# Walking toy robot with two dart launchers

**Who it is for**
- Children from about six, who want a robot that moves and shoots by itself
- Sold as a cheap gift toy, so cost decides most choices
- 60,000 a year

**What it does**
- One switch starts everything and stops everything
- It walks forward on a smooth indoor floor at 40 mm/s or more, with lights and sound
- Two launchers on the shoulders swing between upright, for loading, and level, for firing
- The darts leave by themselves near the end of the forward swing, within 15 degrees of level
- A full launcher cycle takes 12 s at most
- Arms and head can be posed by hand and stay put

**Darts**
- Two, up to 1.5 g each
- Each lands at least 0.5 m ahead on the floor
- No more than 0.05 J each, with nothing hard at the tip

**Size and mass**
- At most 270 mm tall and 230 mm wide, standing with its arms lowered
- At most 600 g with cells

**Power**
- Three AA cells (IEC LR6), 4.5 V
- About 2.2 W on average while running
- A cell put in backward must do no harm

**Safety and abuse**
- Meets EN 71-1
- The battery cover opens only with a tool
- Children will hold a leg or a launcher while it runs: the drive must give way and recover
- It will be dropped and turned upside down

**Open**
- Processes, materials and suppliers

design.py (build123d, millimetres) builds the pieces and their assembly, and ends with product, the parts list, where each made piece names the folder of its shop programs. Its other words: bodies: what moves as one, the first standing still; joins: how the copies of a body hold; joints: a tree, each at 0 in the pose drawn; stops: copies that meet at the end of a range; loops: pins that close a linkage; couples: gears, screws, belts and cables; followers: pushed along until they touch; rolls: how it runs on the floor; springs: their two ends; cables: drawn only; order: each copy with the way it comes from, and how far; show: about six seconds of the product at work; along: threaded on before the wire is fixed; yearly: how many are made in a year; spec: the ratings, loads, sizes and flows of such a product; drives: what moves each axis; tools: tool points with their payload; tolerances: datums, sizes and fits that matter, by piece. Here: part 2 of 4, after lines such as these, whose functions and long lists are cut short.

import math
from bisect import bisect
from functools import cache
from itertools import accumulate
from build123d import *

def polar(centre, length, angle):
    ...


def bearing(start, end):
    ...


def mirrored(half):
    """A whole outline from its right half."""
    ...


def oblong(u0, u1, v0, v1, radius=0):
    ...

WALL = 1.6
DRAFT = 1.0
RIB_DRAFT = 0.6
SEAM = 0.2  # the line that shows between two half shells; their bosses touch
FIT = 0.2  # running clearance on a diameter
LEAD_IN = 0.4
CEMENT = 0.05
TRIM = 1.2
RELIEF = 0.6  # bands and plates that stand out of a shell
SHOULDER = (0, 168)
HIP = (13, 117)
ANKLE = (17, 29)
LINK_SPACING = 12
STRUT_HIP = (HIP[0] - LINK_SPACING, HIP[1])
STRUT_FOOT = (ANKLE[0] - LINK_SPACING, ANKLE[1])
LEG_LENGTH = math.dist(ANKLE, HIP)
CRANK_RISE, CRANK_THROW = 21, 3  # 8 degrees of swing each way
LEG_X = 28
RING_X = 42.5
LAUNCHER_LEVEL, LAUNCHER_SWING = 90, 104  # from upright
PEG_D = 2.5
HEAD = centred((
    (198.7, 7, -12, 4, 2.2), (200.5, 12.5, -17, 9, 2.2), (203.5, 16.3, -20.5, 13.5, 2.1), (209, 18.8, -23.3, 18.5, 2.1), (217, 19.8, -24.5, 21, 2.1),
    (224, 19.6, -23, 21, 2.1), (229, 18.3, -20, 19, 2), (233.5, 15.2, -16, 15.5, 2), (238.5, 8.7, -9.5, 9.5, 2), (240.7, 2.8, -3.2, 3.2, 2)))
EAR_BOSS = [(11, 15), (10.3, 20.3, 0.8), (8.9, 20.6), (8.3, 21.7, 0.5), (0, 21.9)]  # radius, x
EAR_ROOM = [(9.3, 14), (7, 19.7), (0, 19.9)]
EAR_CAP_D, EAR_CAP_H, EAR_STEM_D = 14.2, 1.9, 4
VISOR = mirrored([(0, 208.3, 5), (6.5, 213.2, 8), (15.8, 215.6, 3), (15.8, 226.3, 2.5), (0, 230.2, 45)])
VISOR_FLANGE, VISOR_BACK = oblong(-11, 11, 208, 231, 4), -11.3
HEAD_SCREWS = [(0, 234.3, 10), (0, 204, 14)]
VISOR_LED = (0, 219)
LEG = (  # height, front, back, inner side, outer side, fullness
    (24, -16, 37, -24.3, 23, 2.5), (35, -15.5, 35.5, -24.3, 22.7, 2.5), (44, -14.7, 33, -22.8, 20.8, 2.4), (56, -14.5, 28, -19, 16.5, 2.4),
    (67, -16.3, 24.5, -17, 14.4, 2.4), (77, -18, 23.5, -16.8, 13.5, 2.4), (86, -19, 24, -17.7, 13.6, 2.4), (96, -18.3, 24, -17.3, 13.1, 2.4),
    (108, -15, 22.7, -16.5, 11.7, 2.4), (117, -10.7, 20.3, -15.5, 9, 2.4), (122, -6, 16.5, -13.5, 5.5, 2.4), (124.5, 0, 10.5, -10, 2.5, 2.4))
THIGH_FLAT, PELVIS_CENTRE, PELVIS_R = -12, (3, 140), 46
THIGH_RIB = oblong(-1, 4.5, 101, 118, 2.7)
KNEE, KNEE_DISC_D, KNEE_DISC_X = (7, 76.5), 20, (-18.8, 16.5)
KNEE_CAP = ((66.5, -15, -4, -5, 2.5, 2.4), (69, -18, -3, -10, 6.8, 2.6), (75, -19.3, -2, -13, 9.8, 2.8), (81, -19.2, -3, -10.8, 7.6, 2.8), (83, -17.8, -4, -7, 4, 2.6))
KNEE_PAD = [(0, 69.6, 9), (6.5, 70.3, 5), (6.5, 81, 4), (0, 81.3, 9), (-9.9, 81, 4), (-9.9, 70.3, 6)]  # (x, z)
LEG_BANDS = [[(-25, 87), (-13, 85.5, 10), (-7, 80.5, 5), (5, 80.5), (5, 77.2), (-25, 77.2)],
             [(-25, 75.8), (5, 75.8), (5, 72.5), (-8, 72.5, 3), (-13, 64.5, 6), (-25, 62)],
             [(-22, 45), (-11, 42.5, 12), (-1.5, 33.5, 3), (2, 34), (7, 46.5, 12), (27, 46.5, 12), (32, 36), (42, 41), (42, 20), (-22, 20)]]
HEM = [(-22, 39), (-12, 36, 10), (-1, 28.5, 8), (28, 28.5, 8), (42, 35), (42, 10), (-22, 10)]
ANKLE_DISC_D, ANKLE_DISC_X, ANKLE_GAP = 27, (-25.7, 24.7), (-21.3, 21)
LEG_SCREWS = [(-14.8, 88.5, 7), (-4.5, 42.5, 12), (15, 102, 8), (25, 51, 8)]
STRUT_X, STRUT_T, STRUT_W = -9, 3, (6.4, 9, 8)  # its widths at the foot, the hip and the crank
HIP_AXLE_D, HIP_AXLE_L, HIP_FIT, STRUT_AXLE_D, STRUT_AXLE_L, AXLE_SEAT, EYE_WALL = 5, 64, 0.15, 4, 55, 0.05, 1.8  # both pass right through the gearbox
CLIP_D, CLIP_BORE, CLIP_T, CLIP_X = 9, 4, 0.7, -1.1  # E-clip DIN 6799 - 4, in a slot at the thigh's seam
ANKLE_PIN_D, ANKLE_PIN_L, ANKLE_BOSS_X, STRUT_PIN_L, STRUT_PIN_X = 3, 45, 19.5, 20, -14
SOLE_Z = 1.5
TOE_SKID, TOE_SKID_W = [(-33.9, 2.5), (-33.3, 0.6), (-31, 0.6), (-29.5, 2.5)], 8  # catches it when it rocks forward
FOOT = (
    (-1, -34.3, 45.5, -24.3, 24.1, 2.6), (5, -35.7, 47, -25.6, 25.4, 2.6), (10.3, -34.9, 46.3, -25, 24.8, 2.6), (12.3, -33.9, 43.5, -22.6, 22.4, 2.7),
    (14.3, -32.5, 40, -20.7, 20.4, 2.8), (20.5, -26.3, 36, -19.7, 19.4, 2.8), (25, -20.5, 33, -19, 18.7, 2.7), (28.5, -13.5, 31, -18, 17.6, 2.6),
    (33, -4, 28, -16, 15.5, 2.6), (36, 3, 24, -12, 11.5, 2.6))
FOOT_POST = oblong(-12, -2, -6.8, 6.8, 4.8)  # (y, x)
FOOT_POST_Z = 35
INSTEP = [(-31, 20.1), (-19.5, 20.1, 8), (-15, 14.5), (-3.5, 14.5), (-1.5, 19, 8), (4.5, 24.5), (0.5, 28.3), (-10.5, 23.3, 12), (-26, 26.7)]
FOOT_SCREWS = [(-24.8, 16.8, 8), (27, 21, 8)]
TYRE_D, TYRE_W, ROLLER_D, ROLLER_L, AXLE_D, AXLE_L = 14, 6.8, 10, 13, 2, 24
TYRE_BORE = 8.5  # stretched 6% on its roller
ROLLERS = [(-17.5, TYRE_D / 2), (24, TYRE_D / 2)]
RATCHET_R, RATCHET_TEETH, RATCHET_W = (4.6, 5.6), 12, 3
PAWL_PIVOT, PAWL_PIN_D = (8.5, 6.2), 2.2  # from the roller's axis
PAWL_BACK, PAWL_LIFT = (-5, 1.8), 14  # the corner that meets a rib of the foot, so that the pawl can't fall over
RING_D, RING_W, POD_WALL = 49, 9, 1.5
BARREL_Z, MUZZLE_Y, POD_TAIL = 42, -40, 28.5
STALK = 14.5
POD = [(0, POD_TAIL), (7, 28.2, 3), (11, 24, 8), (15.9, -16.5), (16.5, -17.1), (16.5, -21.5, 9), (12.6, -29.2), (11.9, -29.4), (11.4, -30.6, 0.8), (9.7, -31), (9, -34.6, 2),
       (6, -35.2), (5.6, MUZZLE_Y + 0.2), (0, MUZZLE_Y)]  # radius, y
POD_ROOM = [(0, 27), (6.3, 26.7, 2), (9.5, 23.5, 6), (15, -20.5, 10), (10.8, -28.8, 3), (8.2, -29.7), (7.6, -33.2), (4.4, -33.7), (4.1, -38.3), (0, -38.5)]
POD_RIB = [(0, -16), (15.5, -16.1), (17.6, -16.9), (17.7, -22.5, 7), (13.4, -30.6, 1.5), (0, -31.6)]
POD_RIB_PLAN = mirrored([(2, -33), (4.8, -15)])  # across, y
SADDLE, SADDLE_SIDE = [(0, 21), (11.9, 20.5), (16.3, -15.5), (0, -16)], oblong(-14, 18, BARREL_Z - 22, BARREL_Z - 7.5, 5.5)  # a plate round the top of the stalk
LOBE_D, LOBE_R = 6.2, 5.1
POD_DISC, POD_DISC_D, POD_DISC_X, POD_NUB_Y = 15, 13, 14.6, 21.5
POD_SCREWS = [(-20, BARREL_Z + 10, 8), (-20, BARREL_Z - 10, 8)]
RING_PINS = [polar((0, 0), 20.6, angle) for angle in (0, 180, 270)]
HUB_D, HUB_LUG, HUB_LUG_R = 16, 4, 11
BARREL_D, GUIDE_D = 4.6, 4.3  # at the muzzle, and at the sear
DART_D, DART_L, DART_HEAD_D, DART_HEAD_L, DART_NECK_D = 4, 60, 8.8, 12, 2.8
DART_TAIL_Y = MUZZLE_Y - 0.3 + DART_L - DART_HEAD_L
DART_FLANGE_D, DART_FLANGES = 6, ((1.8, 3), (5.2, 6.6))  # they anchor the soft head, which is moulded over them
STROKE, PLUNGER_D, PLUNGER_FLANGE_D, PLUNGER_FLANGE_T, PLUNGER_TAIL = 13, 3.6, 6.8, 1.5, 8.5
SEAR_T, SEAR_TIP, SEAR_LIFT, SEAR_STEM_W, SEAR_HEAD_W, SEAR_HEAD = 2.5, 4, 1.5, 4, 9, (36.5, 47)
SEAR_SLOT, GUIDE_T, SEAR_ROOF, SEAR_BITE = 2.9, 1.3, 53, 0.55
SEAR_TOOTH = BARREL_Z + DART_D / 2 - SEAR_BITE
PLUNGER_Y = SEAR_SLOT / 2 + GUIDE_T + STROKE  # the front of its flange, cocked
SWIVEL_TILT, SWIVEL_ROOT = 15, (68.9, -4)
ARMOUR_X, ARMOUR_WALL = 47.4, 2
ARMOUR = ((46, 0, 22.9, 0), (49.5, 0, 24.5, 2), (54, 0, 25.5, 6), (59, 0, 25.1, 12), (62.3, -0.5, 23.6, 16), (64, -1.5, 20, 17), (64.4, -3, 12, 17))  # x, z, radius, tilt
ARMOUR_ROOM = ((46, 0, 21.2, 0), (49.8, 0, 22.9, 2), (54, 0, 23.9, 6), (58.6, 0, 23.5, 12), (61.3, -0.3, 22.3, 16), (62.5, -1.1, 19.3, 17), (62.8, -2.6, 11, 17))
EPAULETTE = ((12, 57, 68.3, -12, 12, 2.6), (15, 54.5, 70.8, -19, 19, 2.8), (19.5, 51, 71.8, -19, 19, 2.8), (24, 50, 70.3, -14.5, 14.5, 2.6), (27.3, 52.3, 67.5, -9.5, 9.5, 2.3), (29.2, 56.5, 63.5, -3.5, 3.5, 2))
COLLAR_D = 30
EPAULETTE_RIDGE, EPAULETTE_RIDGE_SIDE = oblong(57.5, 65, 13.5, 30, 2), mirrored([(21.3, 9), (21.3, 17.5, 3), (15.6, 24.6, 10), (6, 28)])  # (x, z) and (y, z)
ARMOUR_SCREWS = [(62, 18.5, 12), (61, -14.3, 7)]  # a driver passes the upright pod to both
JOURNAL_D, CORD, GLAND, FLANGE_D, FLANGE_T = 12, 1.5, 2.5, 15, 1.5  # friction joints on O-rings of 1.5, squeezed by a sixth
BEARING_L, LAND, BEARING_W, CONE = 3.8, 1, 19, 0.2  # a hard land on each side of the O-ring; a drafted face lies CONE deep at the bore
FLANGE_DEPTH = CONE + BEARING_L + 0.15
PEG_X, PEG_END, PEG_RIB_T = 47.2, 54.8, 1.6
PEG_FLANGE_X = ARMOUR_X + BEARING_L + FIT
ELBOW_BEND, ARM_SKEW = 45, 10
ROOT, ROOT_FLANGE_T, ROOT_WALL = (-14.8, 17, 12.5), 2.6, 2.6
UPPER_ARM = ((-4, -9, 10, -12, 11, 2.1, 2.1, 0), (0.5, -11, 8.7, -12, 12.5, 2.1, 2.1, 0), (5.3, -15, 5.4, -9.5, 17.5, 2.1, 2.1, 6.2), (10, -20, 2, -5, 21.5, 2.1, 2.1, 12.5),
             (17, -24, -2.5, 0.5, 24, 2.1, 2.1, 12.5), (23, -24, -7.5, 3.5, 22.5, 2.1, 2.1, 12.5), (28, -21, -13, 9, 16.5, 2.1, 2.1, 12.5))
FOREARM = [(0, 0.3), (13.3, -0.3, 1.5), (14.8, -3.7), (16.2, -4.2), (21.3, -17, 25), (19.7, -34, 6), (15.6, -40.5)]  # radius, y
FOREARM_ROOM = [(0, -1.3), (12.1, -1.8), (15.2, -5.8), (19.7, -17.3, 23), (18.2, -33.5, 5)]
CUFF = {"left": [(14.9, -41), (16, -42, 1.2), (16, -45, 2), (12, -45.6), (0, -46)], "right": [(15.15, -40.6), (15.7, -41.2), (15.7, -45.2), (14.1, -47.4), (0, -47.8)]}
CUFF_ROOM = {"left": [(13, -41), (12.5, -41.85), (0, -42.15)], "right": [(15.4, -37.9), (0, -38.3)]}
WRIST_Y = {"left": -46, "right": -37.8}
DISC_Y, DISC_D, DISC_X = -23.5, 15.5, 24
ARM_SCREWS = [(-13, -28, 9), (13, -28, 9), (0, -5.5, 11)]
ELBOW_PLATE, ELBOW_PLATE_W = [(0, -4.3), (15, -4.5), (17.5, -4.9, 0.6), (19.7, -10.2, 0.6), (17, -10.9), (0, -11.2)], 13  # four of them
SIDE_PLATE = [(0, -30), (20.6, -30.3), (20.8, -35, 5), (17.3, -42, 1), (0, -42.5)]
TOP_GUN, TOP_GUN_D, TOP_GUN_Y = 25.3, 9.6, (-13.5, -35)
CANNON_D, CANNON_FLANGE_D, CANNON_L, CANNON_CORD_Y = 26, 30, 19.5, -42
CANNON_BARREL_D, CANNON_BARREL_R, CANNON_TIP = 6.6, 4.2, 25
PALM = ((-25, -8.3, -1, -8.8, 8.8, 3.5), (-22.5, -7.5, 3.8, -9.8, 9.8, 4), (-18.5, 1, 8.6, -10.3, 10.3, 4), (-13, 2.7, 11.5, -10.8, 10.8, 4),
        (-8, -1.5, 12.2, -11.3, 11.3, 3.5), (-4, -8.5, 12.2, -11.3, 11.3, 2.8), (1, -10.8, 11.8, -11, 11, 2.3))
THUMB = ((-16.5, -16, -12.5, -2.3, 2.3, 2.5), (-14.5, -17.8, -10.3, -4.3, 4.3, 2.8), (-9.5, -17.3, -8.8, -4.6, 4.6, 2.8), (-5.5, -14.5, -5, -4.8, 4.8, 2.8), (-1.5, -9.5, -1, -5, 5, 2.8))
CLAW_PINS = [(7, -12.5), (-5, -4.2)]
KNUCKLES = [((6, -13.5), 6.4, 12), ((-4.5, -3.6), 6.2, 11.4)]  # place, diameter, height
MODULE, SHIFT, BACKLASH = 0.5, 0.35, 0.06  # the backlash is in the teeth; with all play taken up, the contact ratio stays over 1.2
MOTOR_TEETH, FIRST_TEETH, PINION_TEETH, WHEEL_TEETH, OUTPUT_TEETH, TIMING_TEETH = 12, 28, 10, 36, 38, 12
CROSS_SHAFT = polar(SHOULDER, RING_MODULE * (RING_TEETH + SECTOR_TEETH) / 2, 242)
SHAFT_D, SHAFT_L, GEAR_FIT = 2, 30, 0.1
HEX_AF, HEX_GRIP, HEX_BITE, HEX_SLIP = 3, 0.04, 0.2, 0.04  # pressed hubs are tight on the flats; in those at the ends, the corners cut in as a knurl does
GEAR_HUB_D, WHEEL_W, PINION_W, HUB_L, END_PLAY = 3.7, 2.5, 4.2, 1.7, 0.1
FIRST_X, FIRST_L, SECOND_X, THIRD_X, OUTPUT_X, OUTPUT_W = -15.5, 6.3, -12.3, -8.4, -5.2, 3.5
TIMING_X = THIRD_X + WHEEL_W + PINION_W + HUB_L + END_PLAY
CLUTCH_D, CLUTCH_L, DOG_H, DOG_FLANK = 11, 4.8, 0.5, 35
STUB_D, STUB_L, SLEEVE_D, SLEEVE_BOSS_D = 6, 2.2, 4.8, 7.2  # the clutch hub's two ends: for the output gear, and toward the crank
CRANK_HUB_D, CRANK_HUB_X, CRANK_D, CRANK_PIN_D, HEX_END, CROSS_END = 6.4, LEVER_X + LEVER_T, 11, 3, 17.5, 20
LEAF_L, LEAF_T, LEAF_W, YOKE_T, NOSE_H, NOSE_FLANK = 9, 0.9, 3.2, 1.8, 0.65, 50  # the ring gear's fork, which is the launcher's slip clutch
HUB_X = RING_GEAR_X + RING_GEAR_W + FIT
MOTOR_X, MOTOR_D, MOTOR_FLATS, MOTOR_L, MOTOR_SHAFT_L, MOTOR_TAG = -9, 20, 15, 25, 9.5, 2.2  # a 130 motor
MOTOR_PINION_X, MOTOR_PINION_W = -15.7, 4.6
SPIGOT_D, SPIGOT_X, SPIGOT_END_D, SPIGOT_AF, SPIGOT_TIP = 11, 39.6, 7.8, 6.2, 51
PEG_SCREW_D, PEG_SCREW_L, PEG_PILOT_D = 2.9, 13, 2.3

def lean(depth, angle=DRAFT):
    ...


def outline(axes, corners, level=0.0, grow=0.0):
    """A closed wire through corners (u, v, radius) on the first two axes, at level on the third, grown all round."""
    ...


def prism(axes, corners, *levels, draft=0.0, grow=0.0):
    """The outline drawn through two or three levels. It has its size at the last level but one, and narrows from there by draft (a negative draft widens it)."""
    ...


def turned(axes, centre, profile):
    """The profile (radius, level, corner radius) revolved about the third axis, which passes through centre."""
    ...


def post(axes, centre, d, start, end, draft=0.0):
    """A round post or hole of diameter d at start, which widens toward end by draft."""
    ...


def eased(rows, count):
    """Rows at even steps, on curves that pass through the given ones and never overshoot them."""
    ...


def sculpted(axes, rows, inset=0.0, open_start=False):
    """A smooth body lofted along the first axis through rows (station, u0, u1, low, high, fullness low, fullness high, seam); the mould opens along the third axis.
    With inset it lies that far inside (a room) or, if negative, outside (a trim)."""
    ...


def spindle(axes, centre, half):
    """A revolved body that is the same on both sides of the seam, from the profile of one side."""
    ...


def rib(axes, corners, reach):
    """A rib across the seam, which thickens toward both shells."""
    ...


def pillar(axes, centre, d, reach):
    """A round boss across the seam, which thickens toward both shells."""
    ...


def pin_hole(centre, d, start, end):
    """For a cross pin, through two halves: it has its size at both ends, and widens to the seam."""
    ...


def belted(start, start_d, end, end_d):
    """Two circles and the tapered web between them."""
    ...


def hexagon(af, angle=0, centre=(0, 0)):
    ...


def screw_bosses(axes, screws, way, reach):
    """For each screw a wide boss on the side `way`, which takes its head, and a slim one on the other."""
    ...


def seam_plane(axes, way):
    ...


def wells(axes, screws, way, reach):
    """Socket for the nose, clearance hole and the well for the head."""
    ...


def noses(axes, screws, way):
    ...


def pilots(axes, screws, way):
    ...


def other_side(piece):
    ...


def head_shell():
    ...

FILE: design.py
def make_head_back():
    with BuildPart() as back:
        add(head_shell())
        split(bisect_by=seam_plane("xzy", 1))
        add(wells("xzy", HEAD_SCREWS, 1, 26), mode=Mode.SUBTRACT)
        # Socket for the visor's lamp, slit for its leads
        add(post("xzy", VISOR_LED, 8.2, 0.5, 25, DRAFT) & sculpted("zxy", HEAD, WALL / 2))
        add(turned("xzy", VISOR_LED, [(0, 0), (2.95, 0), (2.95, 2), (2.4, 2), (2.1, 18), (0, 18)]), mode=Mode.SUBTRACT)
        add(prism("xzy", oblong(-1.7, 1.7, VISOR_LED[1] - 6, VISOR_LED[1]), 14, 0, draft=-DRAFT), mode=Mode.SUBTRACT)
    return back.part


def make_visor():
    with BuildPart() as visor:
        add(sculpted("zxy", HEAD, -0.2) & prism("xzy", VISOR, VISOR_BACK, -30, draft=RIB_DRAFT, grow=-0.1))
        add(sculpted("zxy", HEAD, WALL) & prism("xzy", VISOR_FLANGE, VISOR_BACK, -30, draft=RIB_DRAFT))
        add(sculpted("zxy", HEAD, WALL + 1.3), mode=Mode.SUBTRACT)
    return visor.part


def make_ear_cap():
    wall = EAR_BOSS[-1][1] - EAR_ROOM[-1][1]
    with BuildPart() as cap:
        with BuildSketch(Plane.XZ):
            with BuildLine():
                Polyline((0, EAR_CAP_H), (0, -wall - 1.3), (3.3, -wall - 1.2), (3.3, -wall - 0.15), (EAR_STEM_D / 2, -wall - 0.1), (EAR_STEM_D / 2, -0.03), (EAR_CAP_D / 2, 0.08), (EAR_CAP_D / 2, 1.1))
                TangentArc((0, EAR_CAP_H), (EAR_CAP_D / 2, 1.1), tangent=(1, 0))
            make_face()
        revolve(axis=Axis.Z)
    return cap.part


# ---------------------------------------------------------------- legs and feet; the left ones, and their mirror images

def thigh_flat(grow):
    """The room that the pelvis takes from the thigh."""
    x = THIGH_FLAT + grow
    return turned("yzx", PELVIS_CENTRE, [(0, x), (PELVIS_R + grow / 2, x), (PELVIS_R + 12 + grow / 2, x - 10), (0, x - 10)])


def side_disc(centre, d, base, face):
    """An ornamental disc with a bevelled rim and a sunk middle."""
    out = math.copysign(1, face - base)
    return turned("yzx", centre, [(0, base), (d / 2, base), (d / 2 - 0.1, face - out * 2.8), (d / 2 - 3, face, 0.8), (d / 2 - 4.6, face), (d / 2 - 5.2, face - out * 0.5), (0, face - out * 0.3)])


@cache
def leg_shell():
    with BuildPart() as room:
        add(sculpted("zyx", LEG, WALL, True))
        add(thigh_flat(WALL), mode=Mode.SUBTRACT)
        add(turned("yzx", KNEE, [(0, KNEE_DISC_X[0] + 2), (6.3, KNEE_DISC_X[0] + 2), (8.3, -11), (8.3, 8), (6.3, KNEE_DISC_X[1] - 2), (0, KNEE_DISC_X[1] - 2)]))
        add([post("yzx", ANKLE, ANKLE_DISC_D - 2 * WALL + 0.6, x * 1.02, x / 4, RIB_DRAFT) for x in ANKLE_GAP])
        add([post("yzx", ANKLE, ANKLE_DISC_D + 1.6, x, 1.3 * x, 10) for x in ANKLE_GAP], mode=Mode.SUBTRACT)
        add(screw_bosses("yzx", LEG_SCREWS, -1, 26), mode=Mode.SUBTRACT)
        # Bearing of the hip axle in both halves, and the pad that backs the strut
        add(pillar("yzx", HIP, HIP_AXLE_D + 2 * EYE_WALL, 15), mode=Mode.SUBTRACT)
        add(post("yzx", STRUT_HIP, STRUT_AXLE_D + 2, 0, 12, DRAFT), mode=Mode.SUBTRACT)
    with BuildPart() as shell:
        add(sculpted("zyx", LEG))
        add([sculpted("zyx", LEG, -RELIEF, True) & prism("yzx", band, -30, 0, 30, draft=DRAFT) for band in LEG_BANDS])
        add(sculpted("zyx", LEG, -2 * RELIEF) & prism("yzx", THIGH_RIB, 3, 16, draft=2 * DRAFT))
        add(sculpted("zyx", KNEE_CAP))
        add(sculpted("zyx", KNEE_CAP, -TRIM) & prism("xzy", KNEE_PAD, -21, -13, draft=-10))
        add([side_disc(KNEE, KNEE_DISC_D, x / 2, x) for x in KNEE_DISC_X])
        add([post("yzx", ANKLE, ANKLE_DISC_D + 0.8, x + math.copysign(0.6, x), x / 3, RIB_DRAFT) for x in ANKLE_GAP])
        add(thigh_flat(0), mode=Mode.SUBTRACT)
        add(post("yzx", HIP, HIP_AXLE_D + 3, THIGH_FLAT, THIGH_FLAT / 2, DRAFT))
        add(room.part, mode=Mode.SUBTRACT)
        # The hem leans both ways from the backs of the ankle discs
        hem = [(-30, 0), (ANKLE_GAP[0], -0.35), (0, 0), (ANKLE_GAP[1], -0.35), (30, 0)]
        add(Solid.make_loft([outline("yzx", HEM, x, grow) for x, grow in hem], ruled=True), mode=Mode.SUBTRACT)
        add([side_disc(ANKLE, ANKLE_DISC_D, base, face) for base, face in zip(ANKLE_GAP, ANKLE_DISC_X)])
        add([post("yzx", ANKLE, 6, side * ANKLE_BOSS_X, side * 22.5, DRAFT) for side in (-1, 1)])
        add(post("yzx", ANKLE, ANKLE_PIN_D + FIT, -ANKLE_PIN_L / 2 - 0.2, ANKLE_PIN_L / 2 + 0.2), mode=Mode.SUBTRACT)
        add(pin_hole(HIP, HIP_AXLE_D + HIP_FIT, THIGH_FLAT - 1, HIP_AXLE_L / 2 - LEG_X + 0.5), mode=Mode.SUBTRACT)
    return shell.part


@cache
def make_left_leg_inner():
    play, slot = lean(LINK_SPACING, 10), CLIP_D / 2 + 0.3
    with BuildPart() as half:
        add(leg_shell())
        split(bisect_by=seam_plane("yzx", -1))
        add(wells("yzx", LEG_SCREWS, -1, 27), mode=Mode.SUBTRACT)
        add(mouth(HIP, HIP_AXLE_D + HIP_FIT, THIGH_FLAT, -1), mode=Mode.SUBTRACT)
        add(prism("yzx", oblong(HIP[0] - slot, HIP[0] + slot, HIP[1] - slot, HIP[1] + 15, slot - 0.1), CLIP_X - 0.1, 0), mode=Mode.SUBTRACT)  # the E-clip goes in from above
        # The strut leaves by the top, and its axle passes through a slot
        y, z = STRUT_HIP
        add(prism("yzx", oblong(y - 5.3, y + 5.3, z - 1, z + 12, 1), STRUT_X - 0.7, 0, draft=-DRAFT), mode=Mode.SUBTRACT)
        add(prism("yzx", oblong(y - 2.5, y + 2.5, z - 2.4 - play, z + 2.4 + play, 2.4), -15, -8), mode=Mode.SUBTRACT)
    return half.part


@cache
def make_left_leg_outer():
    with BuildPart() as half:
        add(leg_shell())
        split(bisect_by=seam_plane("yzx", 1))
        add(noses("yzx", LEG_SCREWS, -1))
        add(pilots("yzx", LEG_SCREWS, -1), mode=Mode.SUBTRACT)
    return half.part


def make_right_leg_inner():
    return other_side(make_left_leg_inner())


def make_right_leg_outer():
    return other_side(make_left_leg_outer())


def make_strut():
    """From its axle: x runs up to the crank's slot, and down to the foot."""
    hub = -STRUT_X - FIT
    with BuildPart() as strut:
        with BuildSketch():
            add(belted((-LEG_LENGTH, 0), STRUT_W[0], (0, 0), STRUT_W[1]))
            add(belted((0, 0), STRUT_W[1], (CRANK_RISE + CRANK_THROW, 0), STRUT_W[2]))
            SlotCenterPoint((CRANK_RISE, 0), (CRANK_RISE + CRANK_THROW + 0.5, 0), CRANK_PIN_D + FIT, mode=Mode.SUBTRACT)
        extrude(amount=STRUT_T)
        chamfer(strut.faces().sort_by(Axis.Z)[0].inner_wires()[0].edges(), LEAD_IN)
        add(post("xyz", (0, 0), STRUT_AXLE_D + 3, hub, 1, DRAFT))
        add(post("xyz", (-LEG_LENGTH, 0), STRUT_W[0] - 0.6, hub, STRUT_T, DRAFT))
        add([post("xyz", (x, 0), d + FIT, 0, -STRUT_X, RIB_DRAFT) for x, d in ((0, STRUT_AXLE_D), (-LEG_LENGTH, ANKLE_PIN_D))], mode=Mode.SUBTRACT)
        add(post("xyz", (0, 0), STRUT_AXLE_D, 2 * LEAD_IN, -0.1, 45), mode=Mode.SUBTRACT)
    return strut.part


def foot_post(inset):
    """The mock ankle that shows under the hem, or the room in it."""
    return prism("yxz", FOOT_POST, 22, 40, grow=-inset) & prism("yzx", oblong(-20, 5, 20, FOOT_POST_Z - inset), -9, 0, 9, draft=DRAFT)


def pawl_pivot(roller):
    return (roller[0] + PAWL_PIVOT[0], roller[1] + PAWL_PIVOT[1])


@cache
def foot_shell():
    cheek = ROLLER_L / 2 + FIT
    pawl_stops = [polar(pawl_pivot(roller), math.hypot(*PAWL_BACK) + 0.05, bearing((0, 0), PAWL_BACK) - PAWL_LIFT) for roller in ROLLERS]
    with BuildPart() as room:
        add(sculpted("zyx", FOOT, WALL))
        add(prism("yzx", oblong(-50, 50, SOLE_Z + WALL, 50), -30, 0, 30, draft=RIB_DRAFT), mode=Mode.INTERSECT)
        add(foot_post(WALL))
        add(screw_bosses("yzx", FOOT_SCREWS, -1, 27), mode=Mode.SUBTRACT)
        # Bosses for the ankle pin, the strut's pin, the rollers and the pawls, and a stop over each pawl
        add(pillar("yzx", ANKLE, 5.8, 22), mode=Mode.SUBTRACT)
        add([post("yzx", STRUT_FOOT, 6, start, end, RIB_DRAFT) for start, end in ((0, 22), (STRUT_X - FIT, -22))], mode=Mode.SUBTRACT)
        for side in (-1, 1):
            add([prism("yzx", oblong(y - 2.2, y + 2.2, 0, z + 2.2, 2), side * cheek, side * 27, draft=-RIB_DRAFT) for y, z in ROLLERS], mode=Mode.SUBTRACT)
            add([post("yzx", pawl_pivot(roller), 4.2, side * cheek, side * 27, RIB_DRAFT) for roller in ROLLERS], mode=Mode.SUBTRACT)
            add([prism("yzx", oblong(y - 0.8, y + 0.8, z, z + 4), side * TYRE_W / 2, side * 27, draft=-RIB_DRAFT) for y, z in pawl_stops], mode=Mode.SUBTRACT)
    with BuildPart() as shell:
        add(sculpted("zyx", FOOT))
        add(sculpted("zyx", FOOT, -RELIEF) & prism("yzx", INSTEP, -30, 0, 30, draft=DRAFT))
        add(prism("yzx", oblong(-50, 50, SOLE_Z, 50), -30, 0, 30, draft=RIB_DRAFT), mode=Mode.INTERSECT)
        add(foot_post(0))
        add(prism("yzx", TOE_SKID, -TOE_SKID_W / 2, 0, TOE_SKID_W / 2, draft=DRAFT))
        add([post("yzx", ANKLE, 6, side * (ANKLE_BOSS_X - FIT), side * 10, DRAFT) for side in (-1, 1)])
        add(room.part, mode=Mode.SUBTRACT)
        add([prism("yzx", oblong(y - 6.6, y + 6.6, 0, SOLE_Z + WALL + 1), -cheek + 0.05, cheek - 0.05) for y, z in ROLLERS], mode=Mode.SUBTRACT)
        add([pin_hole(roller, AXLE_D, -AXLE_L / 2 - 0.3, AXLE_L / 2 + 0.3) for roller in ROLLERS], mode=Mode.SUBTRACT)
        add([pin_hole(pawl_pivot(roller), PAWL_PIN_D + FIT, -cheek - 4, cheek + 4) for roller in ROLLERS], mode=Mode.SUBTRACT)
        add(pin_hole(ANKLE, ANKLE_PIN_D, -ANKLE_BOSS_X, ANKLE_BOSS_X), mode=Mode.SUBTRACT)
        add(pin_hole(STRUT_FOOT, ANKLE_PIN_D, STRUT_PIN_X - 0.3, STRUT_PIN_X + STRUT_PIN_L + 0.3), mode=Mode.SUBTRACT)
    return shell.part


@cache
def make_left_foot_inner():
    y, z = STRUT_FOOT
    with BuildPart() as half:
        add(foot_shell())
        split(bisect_by=seam_plane("yzx", -1))
        add(wells("yzx", FOOT_SCREWS, -1, 28), mode=Mode.SUBTRACT)
        add(prism("yzx", oblong(y - 5.3, y + 4.6, z, z + 12, 1), STRUT_X - FIT + 0.05, 0, draft=-DRAFT), mode=Mode.SUBTRACT)
    return half.part


@cache
def make_left_foot_outer():
    with BuildPart() as half:
        add(foot_shell())
        split(bisect_by=seam_plane("yzx", 1))
        add(noses("yzx", FOOT_SCREWS, -1))
        add(pilots("yzx", FOOT_SCREWS, -1), mode=Mode.SUBTRACT)
    return half.part


def make_right_foot_inner():
    return other_side(make_left_foot_inner())


def make_right_foot_outer():
    return other_side(make_left_foot_outer())


def make_roller():
    """Its sawtooth wheel lets it turn anticlockwise only, seen from +z."""
    step, end = 360 / RATCHET_TEETH, ROLLER_L / 2
    with BuildPart() as roller:
        with BuildSketch(Plane.XY.offset(end - RATCHET_W)):
            Polygon(*(polar((0, 0), r, k * step) for k in range(RATCHET_TEETH) for r in RATCHET_R), align=None)
        extrude(amount=RATCHET_W - 0.3)
        add(turned("xyz", (0, 0), [(0, -end), (2.1, -end), (2.2, -TYRE_W / 2), (ROLLER_D / 2 - 0.9, -TYRE_W / 2), (ROLLER_D / 2 - 0.5, -TYRE_W / 2 + 0.6),
                                   (ROLLER_D / 2 - 0.5, end - RATCHET_W), (2.2, end - RATCHET_W), (2.2, end), (0, end)]))
        Hole((AXLE_D + FIT) / 2)
    return roller.part


def make_tyre():
    with BuildPart() as tyre:
        Cylinder(TYRE_D / 2, TYRE_W)
        chamfer(tyre.edges().filter_by(GeomType.CIRCLE), 0.5)
        Hole(TYRE_BORE / 2)
    return tyre.part


def make_pawl():
    """From its pivot. The tip lies in a gap of the sawtooth wheel, just behind the top."""
    end, reach = ROLLER_L / 2, ROLLER_L / 2 + 3.5
    wheel = (-PAWL_PIVOT[0], -PAWL_PIVOT[1])
    blade = [polar(wheel, RATCHET_R[0] + 0.05, 88.5), polar(wheel, RATCHET_R[1] + 0.4, 62), (0, -1.5), (0, PAWL_BACK[1]), PAWL_BACK, polar(wheel, RATCHET_R[1] + 1, 88.5)]
    with BuildPart() as pawl:
        with BuildSketch(Plane.XY.offset(end - RATCHET_W + 0.3)):
            Polygon(*blade, align=None)
            Circle(2.1)
        extrude(amount=RATCHET_W - 0.3)
        add(turned("xyz", (0, 0), [(0, -reach), (PAWL_PIN_D / 2 - 0.3, -reach), (PAWL_PIN_D / 2, -reach + 0.3), (PAWL_PIN_D / 2, -end), (1.7, -end), (1.95, end - 1),
                                   (PAWL_PIN_D / 2, end - 1), (PAWL_PIN_D / 2, reach - 0.3), (PAWL_PIN_D / 2 - 0.3, reach), (0, reach)]))
    return pawl.part


# ---------------------------------------------------------------- launchers: ring, stalk and pod are one moulding, in two halves

def on_barrel(profile):
    return turned("xzy", (0, BARREL_Z), profile)


def ring_body(inset):
    """Ring and stalk, or the room in them."""
    side, rim = RING_W / 2 - inset, RING_D / 2 - inset
    stalk = STALK - inset
    with BuildPart() as ring:
        add(turned("yzx", (0, 0), [(0, -side), (rim - lean(side), -side, 0.6), (rim, 0), (rim - lean(side), side, 0.6), (0, side)]))
        add(prism("yzx", oblong(-stalk, stalk, 12, BARREL_Z - 6), -side, 0, side, draft=DRAFT))
    return ring.part

@cache
def launcher_shell():
    guide, slot = SEAR_SLOT / 2 + GUIDE_T, SEAR_SLOT / 2
    channel = PLUNGER_FLANGE_D / 2 + FIT
    with BuildPart() as room:
        add(ring_body(POD_WALL))
        add(on_barrel(POD_ROOM))
        add(spindle("yzx", (POD_DISC, BARREL_Z), [(POD_DISC_D / 2 - POD_WALL + 0.6, 6), (POD_DISC_D / 2 - POD_WALL - 0.4, POD_DISC_X - POD_WALL - RELIEF / 2), (0, POD_DISC_X - POD_WALL)]))
        # Guides of the sear, the dart and the plunger
        add([rib("yzx", oblong(way * slot, way * guide, 6.6, BARREL_Z + 16), 17) for way in (-1, 1)], mode=Mode.SUBTRACT)
        add([rib("yzx", oblong(-slot - 0.5, slot + 0.5, z, z + GUIDE_T), 17) for z in (SEAR_HEAD[0] - GUIDE_T - 0.1, SEAR_ROOF)], mode=Mode.SUBTRACT)
        add([rib("yzx", oblong(guide - 0.5, POD_TAIL, BARREL_Z + way * channel, BARREL_Z + way * (channel + 1.1)), 17) for way in (-1, 1)], mode=Mode.SUBTRACT)
        add(rib("yzx", oblong(-20.6, -19.4, BARREL_Z - 8.5, BARREL_Z + 8.5), 17), mode=Mode.SUBTRACT)
        for side in (-1, 1):
            add(prism("yzx", oblong(guide - 0.5, POD_TAIL, BARREL_Z - 0.55, BARREL_Z + 0.55), side * channel, side * 17, draft=-RIB_DRAFT), mode=Mode.SUBTRACT)
            add(prism("yzx", oblong(-slot - 0.5, slot + 0.5, SEAR_HEAD[1] - 3, SEAR_HEAD[1] - 3 + GUIDE_T), side * (SEAR_HEAD_W / 2 + FIT), side * 17, draft=-RIB_DRAFT), mode=Mode.SUBTRACT)
        add(prism("yzx", oblong(-slot, slot, 0, SEAR_HEAD[0]), -SEAR_STEM_W / 2 - FIT, SEAR_STEM_W / 2 + FIT, grow=-0.05))
        add(screw_bosses("yzx", POD_SCREWS, -1, 17), mode=Mode.SUBTRACT)
        add([pillar("yzx", pin, 5.4, 4) for pin in RING_PINS], mode=Mode.SUBTRACT)
    with BuildPart() as shell:
        add(ring_body(0))
        add(on_barrel(POD))
        add(on_barrel(POD_RIB) & prism("zyx", [(BARREL_Z + u, y) for u, y in POD_RIB_PLAN], -20, 0, 20, draft=DRAFT))
        add([on_barrel(POD_RIB) & prism("xyz", POD_RIB_PLAN, BARREL_Z + way * 8, BARREL_Z + way * 20) for way in (-1, 1)])
        add(on_barrel(SADDLE) & prism("yzx", SADDLE_SIDE, -20, 0, 20, draft=DRAFT))
        add([turned("xzy", polar((0, BARREL_Z), LOBE_R, angle), [(0, -32), (LOBE_D / 2, -32), (LOBE_D / 2, MUZZLE_Y + 0.5, 0.6), (0, MUZZLE_Y + 0.4)]) for angle in (0, 90, 180, 270)])
        add(spindle("yzx", (POD_DISC, BARREL_Z), [(POD_DISC_D / 2 + 0.8, 5), (POD_DISC_D / 2, POD_DISC_X - RELIEF, 0.8), (POD_DISC_D / 2 - 1.6, POD_DISC_X - RELIEF),
                                                  (POD_DISC_D / 2 - 2, POD_DISC_X), (0, POD_DISC_X)]))
        add(spindle("yzx", (POD_NUB_Y, BARREL_Z), [(3.4, 5), (2.8, POD_DISC_X + 1.3, 2), (0, POD_DISC_X + 1.5)]))
        add(room.part, mode=Mode.SUBTRACT)
        add(on_barrel([(0, MUZZLE_Y - 1), (BARREL_D / 2 + 1, MUZZLE_Y - 1), (BARREL_D / 2, MUZZLE_Y + 0.4), (BARREL_D / 2, -guide - 1),
                       (GUIDE_D / 2, 0.5 - guide), (GUIDE_D / 2, guide + 0.6), (0, guide + 0.6)]), mode=Mode.SUBTRACT)
    return shell.part


def ring_angle():
    """Where the ring gear's middle tooth lies, with the launcher upright."""
    return bearing(SHOULDER, CROSS_SHAFT) - LAUNCHER_SWING / 2


@cache
def make_left_launcher_inner():
    end, root, r = HUB_X - RING_X, 0.5 - RING_W / 2, HUB_D / 2
    with BuildPart() as half:
        add(launcher_shell())
        split(bisect_by=seam_plane("yzx", -1))
        add(wells("yzx", POD_SCREWS, -1, 18), mode=Mode.SUBTRACT)
        add([post("yzx", pin, PEG_D + 0.1, 0, -2.6) for pin in RING_PINS], mode=Mode.SUBTRACT)
        # Hub, with its stop lug, a lead-in for the ring gear's leaves and the notches for their noses
        add(turned("yzx", (0, 0), [(0, end), (r - NOSE_H - 0.2, end), (r, end + 0.8), (r + lean(root - end, RIB_DRAFT), root), (0, root)]))
        add(prism("yzx", oblong(-HUB_LUG / 2, HUB_LUG / 2, 6.5, HUB_LUG_R), root, root - 3))
        add(post("yzx", (0, 0), SPIGOT_D + FIT, -RING_W / 2 + POD_WALL + 0.05, end - 1, RIB_DRAFT), mode=Mode.SUBTRACT)
        add(mouth((0, 0), SPIGOT_D + FIT, end, -1), mode=Mode.SUBTRACT)
        add([on_shaft((0, 0), end, ring_angle() + LAUNCHER_LEVEL + turn) * prism("xyz", leaf_nose(), LEAF_W + 0.5, -1, draft=-RIB_DRAFT) for turn in (0, 180)], mode=Mode.SUBTRACT)
    return half.part


@cache
def make_left_launcher_outer():
    with BuildPart() as half:
        add(launcher_shell())
        split(bisect_by=seam_plane("yzx", 1))
        add(noses("yzx", POD_SCREWS, -1))
        add(pilots("yzx", POD_SCREWS, -1), mode=Mode.SUBTRACT)
        add([turned("yzx", pin, [(0, -2.3), (PEG_D / 2 - 0.3, -2.3), (PEG_D / 2, -2), (PEG_D / 2, 1), (0, 1)]) for pin in RING_PINS])
        add(post("yzx", (0, 0), SPIGOT_END_D + FIT, RING_W / 2 - POD_WALL - 0.05, RING_W), mode=Mode.SUBTRACT)
    return half.part


def make_right_launcher_inner():
    return other_side(make_left_launcher_inner())


def make_right_launcher_outer():
    return other_side(make_left_launcher_outer())


def make_sear():
    """A slide from the spigot's lobe up to the barrel. The top of its window lies in the dart's neck."""
    with BuildPart() as sear:
        with BuildSketch(Plane.XZ):
            Polygon(*mirrored([(SEAR_STEM_W / 2, SEAR_TIP + SEAR_T / 2), (SEAR_STEM_W / 2, SEAR_HEAD[0]), (SEAR_HEAD_W / 2, SEAR_HEAD[0]), (SEAR_HEAD_W / 2, SEAR_HEAD[1]),
                               (0.9, SEAR_HEAD[1]), (0.8, SEAR_HEAD[1] + 2)]), align=None)
        extrude(amount=SEAR_T / 2, both=True)
        add(post("yzx", (0, SEAR_TIP + SEAR_T / 2), SEAR_T, -SEAR_STEM_W / 2, SEAR_STEM_W / 2))
        add([prism("xzy", oblong(-2, 2, SEAR_HEAD[1], SEAR_HEAD[1] + 3), way * 0.45, way * 2) for way in (-1, 1)], mode=Mode.SUBTRACT)
        low = BARREL_Z - DART_D / 2 - SEAR_LIFT - 0.3
        window = [(-2, low), (2, low), (2, SEAR_TOOTH), (-SEAR_T / 2 + 1.1, SEAR_TOOTH), (-SEAR_T / 2, SEAR_TOOTH + 0.7), (-2, SEAR_TOOTH + 0.7)]  # with a lead-in for the dart's tail
        add(prism("yzx", window, -BARREL_D / 2, BARREL_D / 2), mode=Mode.SUBTRACT)
    return sear.part


def make_plunger():
    """From the front of its flange; the nose points along +z."""
    nose = PLUNGER_Y - DART_TAIL_Y
    with BuildPart() as plunger:
        with BuildSketch(Plane.XZ):
            Polygon((0, nose), (PLUNGER_D / 2 - 0.5, nose), (PLUNGER_D / 2, nose - 0.8), (PLUNGER_D / 2, 0), (PLUNGER_FLANGE_D / 2, 0), (PLUNGER_FLANGE_D / 2, -PLUNGER_FLANGE_T),
                    (PLUNGER_D / 2, -PLUNGER_FLANGE_T), (PLUNGER_D / 2 - 0.2, -PLUNGER_TAIL), (0, -PLUNGER_TAIL), align=None)
        revolve(axis=Axis.Z)
    return plunger.part


def dart_stem(base):
    """The profile of the shaft's end inside the head: as thick as the shaft, with two blunt flanges."""
    r, wide = DART_D / 2, DART_FLANGE_D / 2
    (a, b), (c, d) = ((base + z for z in flange) for flange in DART_FLANGES)
    return [(r, a, 0.3), (wide, a, 0.3), (wide, b, 0.3), (r, b, 0.3), (r, c, 0.3), (wide, c, 0.3), (wide, d, 0.8), (0, d)]


def make_dart_shaft():
    """From its tail, along +z."""
    r, neck, catch = DART_D / 2, DART_NECK_D / 2, DART_TAIL_Y - SEAR_T / 2
    with BuildPart() as shaft:
        add(turned("xyz", (0, 0), [(0, 0), (r - 1, 0), (r, 1.5), (r, catch), (neck, catch), (neck, catch + SEAR_T + 0.6), (r, catch + SEAR_T + 1.4), *dart_stem(DART_L - DART_HEAD_L)]))
    return shaft.part


def make_dart_head():
    r = DART_HEAD_D / 2
    with BuildPart() as head:
        add(turned("xyz", (0, 0), [(0, 0), (r - 0.5, 0, 0.6), (r + 0.1, 2.8, 9), (r - 0.3, 7, 12), (r - 1.1, 9.3), (r - 1.3, 9.4), (r - 2.3, DART_HEAD_L, 2.4), (0, DART_HEAD_L)]))
        add(turned("xyz", (0, 0), [(0, -1), (DART_D / 2, -1), *dart_stem(0)]), mode=Mode.SUBTRACT)
    return head.part


# ---------------------------------------------------------------- shoulders and arms

SWIVEL = Pos(SWIVEL_ROOT[0], 0, SWIVEL_ROOT[1]) * Rot(0, SWIVEL_TILT, 0)  # in the armour; x is the upper arm's axis of turning
ARM_ROOT = Pos(*ROOT) * Rot(0, 0, -ARM_SKEW)  # the same axis in the arm


def tilted_loft(rings):
    return Solid.make_loft([Wire.make_circle(r, Plane((x, 0, z), x_dir=(0, 1, 0), z_dir=Vector(1, 0, 0).rotate(Axis.Y, tilt))) for x, z, r, tilt in eased(rings, 18)])


def gland_bore(axes, face, way):
    """A split bearing, from that face into its wall: two hard lands, and between them the O-ring's groove."""
    land, groove = (JOURNAL_D + FIT) / 2, (JOURNAL_D + GLAND) / 2
    profile = [(0, -1), (land, -1), (land, LAND), (groove, LAND), (groove, BEARING_L - LAND), (land, BEARING_L - LAND), (land, BEARING_L + 1), (0, BEARING_L + 1)]
    return turned(axes, (0, 0), [(r, face + way * depth) for r, depth in profile])


def flanged_journal(axes, way, flange):
    """What turns in such a bearing, with the flange that lies behind its wall."""
    r, wide, end = JOURNAL_D / 2, FLANGE_D / 2, FLANGE_DEPTH + flange
    return turned(axes, (0, 0), [(radius, way * depth) for radius, depth in ((0, -1), (r, -1), (r, FLANGE_DEPTH), (wide, FLANGE_DEPTH + 0.1), (wide, end - 0.2), (0, end))])


@cache
def armour_shell():
    half = BEARING_W / 2
    with BuildPart() as room:
        add(tilted_loft(ARMOUR_ROOM))
        add(sculpted("zxy", EPAULETTE, WALL))
        add(SWIVEL * turned("yzx", (0, 0), [(0, -12), (COLLAR_D / 2 - 1.2, -12), (COLLAR_D / 2 - 2, -ARMOUR_WALL - 0.3), (0, -ARMOUR_WALL + 0.1)]))
        add(prism("xzy", oblong(ARMOUR_X + ARMOUR_WALL, 80, -40, 40), -30, 0, 30, draft=RIB_DRAFT), mode=Mode.INTERSECT)
        # Bearings on the peg, and for the upper arm
        add([rib("xzy", oblong(*span, -half, half), 26) for span in ((ARMOUR_X, ARMOUR_X + BEARING_L), (PEG_END - PEG_RIB_T, PEG_END))], mode=Mode.SUBTRACT)
        add(SWIVEL * rib("xzy", oblong(-CONE - BEARING_L, 0, -half, half), 15), mode=Mode.SUBTRACT)
        add(screw_bosses("xzy", ARMOUR_SCREWS, 1, 26), mode=Mode.SUBTRACT)
    with BuildPart() as shell:
        add(tilted_loft(ARMOUR))
        add(sculpted("zxy", EPAULETTE))
        add(prism("xzy", EPAULETTE_RIDGE, -25, 0, 25, draft=2 * DRAFT) & prism("yzx", EPAULETTE_RIDGE_SIDE, 50, 70))
        add(SWIVEL * turned("yzx", (0, 0), [(0, -7), (COLLAR_D / 2 + 1.3, -7), (COLLAR_D / 2, -0.55, 1.5), (0, 0)]))
        add(prism("xzy", oblong(ARMOUR_X, 80, -40, 40), -30, 0, 30, draft=RIB_DRAFT), mode=Mode.INTERSECT)
        add(room.part, mode=Mode.SUBTRACT)
        add(gland_bore("yzx", ARMOUR_X, 1), mode=Mode.SUBTRACT)
        add(post("yzx", (0, 0), JOURNAL_D + FIT, PEG_FLANGE_X + 1, PEG_END + 1), mode=Mode.SUBTRACT)
        add(SWIVEL * gland_bore("yzx", -CONE, -1), mode=Mode.SUBTRACT)
    return shell.part


@cache
def make_left_armour_front():
    with BuildPart() as half:
        add(armour_shell())
        split(bisect_by=seam_plane("xzy", -1))
        add(noses("xzy", ARMOUR_SCREWS, 1))
        add(pilots("xzy", ARMOUR_SCREWS, 1), mode=Mode.SUBTRACT)
    return half.part


@cache
def make_left_armour_back():
    with BuildPart() as half:
        add(armour_shell())
        split(bisect_by=seam_plane("xzy", 1))
        add(wells("xzy", ARMOUR_SCREWS, 1, 27), mode=Mode.SUBTRACT)
    return half.part


def make_right_armour_front():
    return other_side(make_left_armour_front())


def make_right_armour_back():
    return other_side(make_left_armour_back())


def make_shoulder_peg():
    """From the ring's outer face. It is keyed and screwed to the spigot's end, and the armour turns on it."""
    flange, length, r = PEG_FLANGE_X - PEG_X, PEG_END - PEG_X, JOURNAL_D / 2
    with BuildPart() as peg:
        with BuildSketch(Plane.XZ):
            Polygon((0, 0), (r - LEAD_IN, 0), (r, LEAD_IN), (r, flange), (FLANGE_D / 2, flange), (FLANGE_D / 2, flange + FLANGE_T), (r, flange + FLANGE_T), (r, length), (0, length), align=None)
        revolve(axis=Axis.Z)
        add(prism("xyz", hexagon(SPIGOT_AF + 0.05), SPIGOT_TIP - PEG_X, -1, draft=-RIB_DRAFT), mode=Mode.SUBTRACT)
        add(prism("xyz", hexagon(SPIGOT_AF), LEAD_IN, -0.1, draft=-45), mode=Mode.SUBTRACT)
        Hole((PEG_SCREW_D + FIT) / 2)
    return peg.part


def on_forearm(profile):
    return turned("xzy", (0, 0), profile)


def beyond_seam(way):
    """All that lies on one side of the arm's seam, which climbs from the forearm to the root."""
    lift = way * 0.7 * SEAM
    rows = eased([r for r in UPPER_ARM], 60)
    climb = [Vector(-40, r[0], r[7] + lift) for r in rows if UPPER_ARM[1][0] < r[0] < UPPER_ARM[3][0]]
    start, end = Vector(-40, UPPER_ARM[1][0] - 0.3, lift), Vector(-40, UPPER_ARM[3][0] + 0.3, ROOT[2] + lift)
    corners = [end, Vector(-40, 40, end.Z), Vector(-40, 40, way * 40), Vector(-40, -60, way * 40), Vector(-40, -60, lift), start]
    points = [start, *climb, end]
    edges = [Edge.make_spline(points, [(0, 1, 0), (0, 1, 0)], parameters=[p.Y for p in points], scale=False), *(Edge.make_line(a, b) for a, b in zip(corners, corners[1:]))]
    return Solid.extrude(Face(Wire(edges)), (80, 0, 0))


@cache
def arm_shell(side):
    """Drawn as a left arm. The left has a cuff for the claw; the right a socket for the cannon, side plates and a small gun on top."""
    past_root = lambda x: ARM_ROOT * turned("yzx", (0, 0), [(0, x - 0.1), (25, x + 0.6), (25, -25), (0, -25)])
    with BuildPart() as room:
        add(sculpted("yxz", UPPER_ARM, WALL) - past_root(ROOT_WALL - CONE))
        add(on_forearm(FOREARM_ROOM + CUFF_ROOM[side]))
        add(spindle("yzx", (DISC_Y, 0), [(DISC_D / 2 - WALL + 0.4, 15), (DISC_D / 2 - WALL, DISC_X - 3), (0, DISC_X - WALL - 0.2)]))
        add(screw_bosses("xyz", ARM_SCREWS, -1, 22), mode=Mode.SUBTRACT)
        if side == "right":
            add(prism("xyz", oblong(-TOP_GUN_D / 2 + WALL, TOP_GUN_D / 2 - WALL, TOP_GUN_Y[1] + WALL, TOP_GUN_Y[0] - 6, 1), 10, TOP_GUN - 2.6, draft=DRAFT))
            add(rib("xyz", oblong(-6, 6, WRIST_Y[side] + FLANGE_T + FIT, WRIST_Y[side] + FLANGE_T + FIT + 1.2), 22), mode=Mode.SUBTRACT)  # backs the cannon
    with BuildPart() as shell:
        add(sculpted("yxz", UPPER_ARM) - past_root(-CONE))
        add(ARM_ROOT * flanged_journal("yzx", -1, ROOT_FLANGE_T))
        add(on_forearm(FOREARM + CUFF[side]))
        add(spindle("yzx", (DISC_Y, 0), [(DISC_D / 2 + 0.3, 15), (DISC_D / 2, DISC_X - 2.2, 1.6), (3.5, DISC_X - 0.2, 5), (0, DISC_X)]))
        add(on_forearm(ELBOW_PLATE) & prism("xyz", oblong(-ELBOW_PLATE_W / 2, ELBOW_PLATE_W / 2, -15, 0), -25, 0, 25, draft=DRAFT))
        add(on_forearm(ELBOW_PLATE) & prism("yzx", oblong(-15, 0, -ELBOW_PLATE_W / 2, ELBOW_PLATE_W / 2), -25, 25))
        if side == "right":
            add(on_forearm(SIDE_PLATE) & prism("yzx", oblong(-44, -31, -4.5, 4.5, 3), -25, 25))
            add(on_forearm(SIDE_PLATE) & prism("xyz", oblong(-4.5, 4.5, -44, -31, 3), 0, -25))
            start, end = TOP_GUN_Y
            r = TOP_GUN_D / 2
            add(prism("xzy", [(-r - 0.3, 12), (r + 0.3, 12), (r, TOP_GUN, r - 0.1), (-r, TOP_GUN, r - 0.1)], end, start)
                & prism("yzx", [(end, 10), (start, 10), (start - 1, 20), (start - 6, TOP_GUN + 1), (end + 0.3, TOP_GUN + 1)], -9, 9))
            muzzle = prism("xzy", [(-r + 1, 12), (r - 1, 12), (r - 1.3, TOP_GUN - 1.3, r - 1.4), (-r + 1.3, TOP_GUN - 1.3, r - 1.4)], end - 3, end + 1)
            add(muzzle & prism("xyz", oblong(-9, 9, end - 2.3, start), 10, 30, draft=DRAFT))
            plated = on_forearm([(p[0] + 1.3 * bool(p[0]), *p[1:]) for p in FOREARM] + [(0, -41)])
            add(plated & prism("xyz", oblong(-r - 3, r + 3, end + 1.5, start - 4, 2.5), 12, 26, draft=DRAFT))
        add(room.part, mode=Mode.SUBTRACT)
        add(ARM_ROOT * post("yzx", (0, 0), JOURNAL_D / 2, -8, 4), mode=Mode.SUBTRACT)
        if side == "left":
            add(gland_bore("xzy", WRIST_Y[side] + CONE, 1), mode=Mode.SUBTRACT)
        else:
            add(post("xzy", (0, 0), CANNON_D + 2 * FIT, -50, -37.5), mode=Mode.SUBTRACT)
            add(on_forearm([(r, CANNON_CORD_Y + way * half) for way in (1, -1) for r, half in ((0, 1.3), ((CANNON_D + GLAND) / 2, 0.95))[::way]]), mode=Mode.SUBTRACT)
    return shell.part


def arm_front(side):
    with BuildPart() as half:
        add(arm_shell(side))
        add(beyond_seam(1), mode=Mode.INTERSECT)
        add(noses("xyz", ARM_SCREWS, -1))
        add(pilots("xyz", ARM_SCREWS, -1), mode=Mode.SUBTRACT)
    return half.part


def arm_back(side):
    with BuildPart() as half:
        add(arm_shell(side))
        add(beyond_seam(-1), mode=Mode.INTERSECT)
        add(wells("xyz", ARM_SCREWS, -1, 23), mode=Mode.SUBTRACT)
    return half.part


def make_left_arm_front():
    return arm_front("left")


def make_left_arm_back():
    return arm_back("left")


def make_right_arm_front():
    return other_side(arm_front("right"))


def make_right_arm_back():
    return other_side(arm_back("right"))


def make_cannon():
    """From the front of its flange, along +z."""
    r, cuff = CANNON_D / 2, 9.5
    barrels = [polar((0, 0), CANNON_BARREL_R, angle) for angle in (30, 150, 270)]
    b = CANNON_BARREL_D / 2
    with BuildPart() as cannon:
        add(turned("xyz", (0, 0), [(0, -FLANGE_T), (CANNON_FLANGE_D / 2, -FLANGE_T), (CANNON_FLANGE_D / 2, 0), (r + 0.04, 0), (r - 0.08, cuff + 2.5, 8), (r - 4.2, CANNON_L, 3), (0, CANNON_L + 0.8)]))
        add([turned("xyz", place, [(0, 17), (b + 0.1, 17), (b, CANNON_TIP - 0.8), (b - 0.7, CANNON_TIP - 0.7), (b - 0.8, CANNON_TIP), (0, CANNON_TIP)]) for place in barrels])
        add(turned("xyz", (0, 0), [(0, -2), (r - WALL + 0.15, -2), (r - WALL - 0.08, cuff + 2, 6.4), (r - 5.2, CANNON_L - WALL, 2), (0, CANNON_L - 0.8)]), mode=Mode.SUBTRACT)
        add([post("xyz", place, 2 * b - 3, CANNON_TIP - WALL, 15, DRAFT) for place in barrels], mode=Mode.SUBTRACT)
    return cannon.part


@cache
def claw_shell():
    """From the cuff's face: the fingers curve in toward the thumb."""
    face = lambda y: turned("xzy", (0, 0), [(0, y + 0.05), (20, y - 0.4), (20, 5), (0, 5)])
    with BuildPart() as room:
        add(sculpted("yxz", PALM, 1.4))
        add(face(-WALL), mode=Mode.SUBTRACT)
        add([pillar("xyz", pin, 4.6, 12) for pin in CLAW_PINS], mode=Mode.SUBTRACT)
    with BuildPart() as shell:
        add(sculpted("yxz", PALM))
        add(sculpted("yxz", PALM, -RELIEF) & Solid.make_box(30, 20, 7, Plane((-12, -32, -3.5))))  # the middle finger
        add(sculpted("yxz", THUMB))
        add([spindle("xyz", place, [(d / 2 + 0.15, 1), (d / 2, height, 1), (0, height)]) for place, d, height in KNUCKLES])
        add(face(CONE), mode=Mode.SUBTRACT)
        add(flanged_journal("xzy", 1, FLANGE_T + 0.3))
        add(room.part, mode=Mode.SUBTRACT)
        add(post("xzy", (0, 0), JOURNAL_D - 5, -3, 7), mode=Mode.SUBTRACT)
    return shell.part


def make_claw_front():
    with BuildPart() as half:
        add(claw_shell())
        split(bisect_by=Plane.XY.offset(CEMENT))
        add([post("xyz", pin, 2.15, 0, 7, -RIB_DRAFT) for pin in CLAW_PINS], mode=Mode.SUBTRACT)
    return half.part


def make_claw_back():
    with BuildPart() as half:
        add(claw_shell())
        split(bisect_by=Plane.XY.offset(-CEMENT), keep=Keep.BOTTOM)
        add([turned("xyz", pin, [(0, -1), (1.06, -1), (1, 3.7), (0.7, 4), (0, 4)]) for pin in CLAW_PINS])
    return half.part


# ---------------------------------------------------------------- gearbox

def on_shaft(centre, x, angle=0, way=1):
    """The place of a piece whose z lies along a cross axis at (y, z), from x toward `way`; its own x points at that angle from +y toward +z."""
    return Location(Plane((x, *centre), x_dir=(0, *polar((0, 0), 1, angle)), z_dir=(way, 0, 0)))


def gear_face(teeth, module=MODULE, shift=0.0, span=None):
    """Involute teeth of 20 degrees, one on +x. With span: only so many, about +x, on a slice of the wheel."""
    pitch = module * teeth / 2
    base, tip, root = pitch * math.cos(math.radians(20)), pitch + module * ((1.1 if shift < 0 else 0.95) + shift), pitch - module * (1.25 - shift)
    involute = lambda r: math.sqrt(max((r / base) ** 2 - 1, 0)) - math.acos(min(base / r, 1))
    thick = module * (math.pi / 2 + 2 * shift * math.tan(math.radians(20))) - BACKLASH
    flank = lambda r, middle, way: polar((0, 0), r, middle + way * math.degrees(thick / (2 * pitch) + involute(pitch) - involute(r)))
    radii = (root, (max(base, root) + tip) / 2 - 0.1 * module, tip)
    middles = [360 / teeth * (k - ((span - 1) / 2 if span else 0)) for k in range(span or teeth)]
    flanks = [[flank(r, middle, way) for r in radii][::-way] for middle in middles for way in (-1, 1)]
    edges = [Edge.make_three_point_arc(*points) for points in flanks]
    ends = [(a[-1], b[0]) for a, b in zip(flanks, flanks[1:])]
    ends += [(flanks[-1][-1], (0, 0)), ((0, 0), flanks[0][0])] if span else [(flanks[-1][-1], flanks[0][0])]
    return Face(Wire(edges + [Edge.make_line(a, b) for a, b in ends]))


def meshed(driver, driver_teeth, driver_angle, centre, teeth):
    """The angle of a tooth of the wheel at centre, when it meshes with the driver."""
    line = bearing(driver, centre)
    return (line + 180 + 180 / teeth - (driver_angle - line) * driver_teeth / teeth) % (360 / teeth)


def vee(height, flank):
    """The outline (across, up) of a blunt ridge, whose flanks rise at that angle."""
    foot = 0.3 + height / math.tan(math.radians(flank))
    return mirrored([(foot, -0.3), (foot, 0), (0.3, height)])


def dog(length):
    """The walking clutch's ridge: along x, hanging from z = 0."""
    return prism("yzx", [(u, -v) for u, v in vee(DOG_H, DOG_FLANK)], -length / 2, length / 2)


def hex_bore(mouth, end, af=HEX_AF - HEX_GRIP, bite=0):
    """For a hub on a hexagon shaft, with a lead-in at its mouth. With bite, its corners are filled."""
    way, corner = math.copysign(1, end - mouth), HEX_AF / math.sqrt(3)
    lead_in = turned("xyz", (0, 0), [(0, mouth - way), (corner + 0.1, mouth - way), (corner + 0.1, mouth), (1.3, mouth + way * 0.7), (0, mouth + way * 0.7)])
    bore = prism("xyz", hexagon(af), mouth, end)
    return (bore & post("xyz", (0, 0), 2 * corner - bite, mouth, end) if bite else bore) + lead_in


def shaft_bore(d, start, end):
    """For a gear on a round shaft: with a lead-in at each end."""
    r = d / 2
    return turned("xyz", (0, 0), [(0, start), (r + 0.3, start), (r, start + 0.35), (r, end - 0.35), (r + 0.3, end), (0, end)])


def make_motor_pinion():
    """Its hub ends flush with the motor's shaft, on which the ram stops."""
    end = MOTOR_X - MOTOR_SHAFT_L - MOTOR_PINION_X
    with BuildPart() as pinion:
        extrude(gear_face(MOTOR_TEETH, shift=SHIFT), amount=MOTOR_PINION_W, dir=(0, 0, 1))
        add(post("xyz", (0, 0), GEAR_HUB_D, end, 0, DRAFT))
        add(shaft_bore(SHAFT_D - 0.05, end, MOTOR_PINION_W), mode=Mode.SUBTRACT)
    return pinion.part


def compound_gear(teeth, wheel, length, hub):
    with BuildPart() as gear:
        extrude(gear_face(teeth, shift=-SHIFT), amount=wheel, dir=(0, 0, 1))
        extrude(gear_face(PINION_TEETH, shift=SHIFT), amount=length, dir=(0, 0, 1))
        if hub:
            add(post("xyz", (0, 0), GEAR_HUB_D, length + hub, length, 5 * DRAFT))
        with BuildSketch():  # cored, so that only rim and hub rub
            Circle(MODULE * teeth / 2 - 2.2)
            Circle(GEAR_HUB_D / 2 + 0.45, mode=Mode.SUBTRACT)
        extrude(amount=wheel - 1.4, taper=5 * DRAFT, mode=Mode.SUBTRACT)
        add(shaft_bore(SHAFT_D + GEAR_FIT, 0, length + hub), mode=Mode.SUBTRACT)
    return gear.part


def make_first_gear():
    return compound_gear(FIRST_TEETH, SECOND_X - FIRST_X - 0.3, FIRST_L, 0)


def make_compound_gear():
    return compound_gear(WHEEL_TEETH, WHEEL_W, WHEEL_W + PINION_W, HUB_L)


def make_output_gear():
    """It runs on the clutch hub's stub; its spring presses the notch in its face onto the hub's dog."""
    with BuildPart() as gear:
        extrude(gear_face(OUTPUT_TEETH, shift=-SHIFT), amount=OUTPUT_W, dir=(0, 0, 1))
        with BuildSketch():
            Circle(MODULE * OUTPUT_TEETH / 2 - 2.4)
            Circle(STUB_D / 2 + 1.2, mode=Mode.SUBTRACT)
        extrude(amount=OUTPUT_W - 2, taper=5 * DRAFT, mode=Mode.SUBTRACT)
        add(Pos(0, 0, OUTPUT_W) * dog(CLUTCH_D + 1), mode=Mode.SUBTRACT)
        add(post("xyz", (0, 0), STUB_D + GEAR_FIT, OUTPUT_W - STUB_L - FIT, OUTPUT_W), mode=Mode.SUBTRACT)
        Hole(HEX_AF / math.sqrt(3) + 0.12)
    return gear.part


def make_clutch_hub():
    """From the face that bears on the output gear. It slides on the shaft until its sleeve meets the left crank; its pinion drives the timing gears."""
    face = OUTPUT_X + OUTPUT_W
    plate, end, r = TIMING_X - 0.3 - face, CRANK_HUB_X - face, STUB_D / 2
    with BuildPart() as hub:
        add(dog(CLUTCH_D + 1))
        Cylinder(CLUTCH_D / 2, plate, align=(Align.CENTER, Align.CENTER, Align.MIN))
        Cylinder(CLUTCH_D / 2, 4 * plate, mode=Mode.INTERSECT)
        extrude(gear_face(TIMING_TEETH, shift=SHIFT), amount=CLUTCH_L, dir=(0, 0, 1))
        add(turned("xyz", (0, 0), [(0, -STUB_L), (r - 0.3, -STUB_L), (r, 0.3 - STUB_L), (r, 0), (0, 0)]))
        add(post("xyz", (0, 0), SLEEVE_D, end, CLUTCH_L, RIB_DRAFT))
        add(hex_bore(end, -STUB_L, HEX_AF + HEX_SLIP), mode=Mode.SUBTRACT)
        add(prism("xyz", hexagon(HEX_AF + HEX_SLIP), 3 - STUB_L, end, draft=-RIB_DRAFT), mode=Mode.SUBTRACT)
    return hub.part
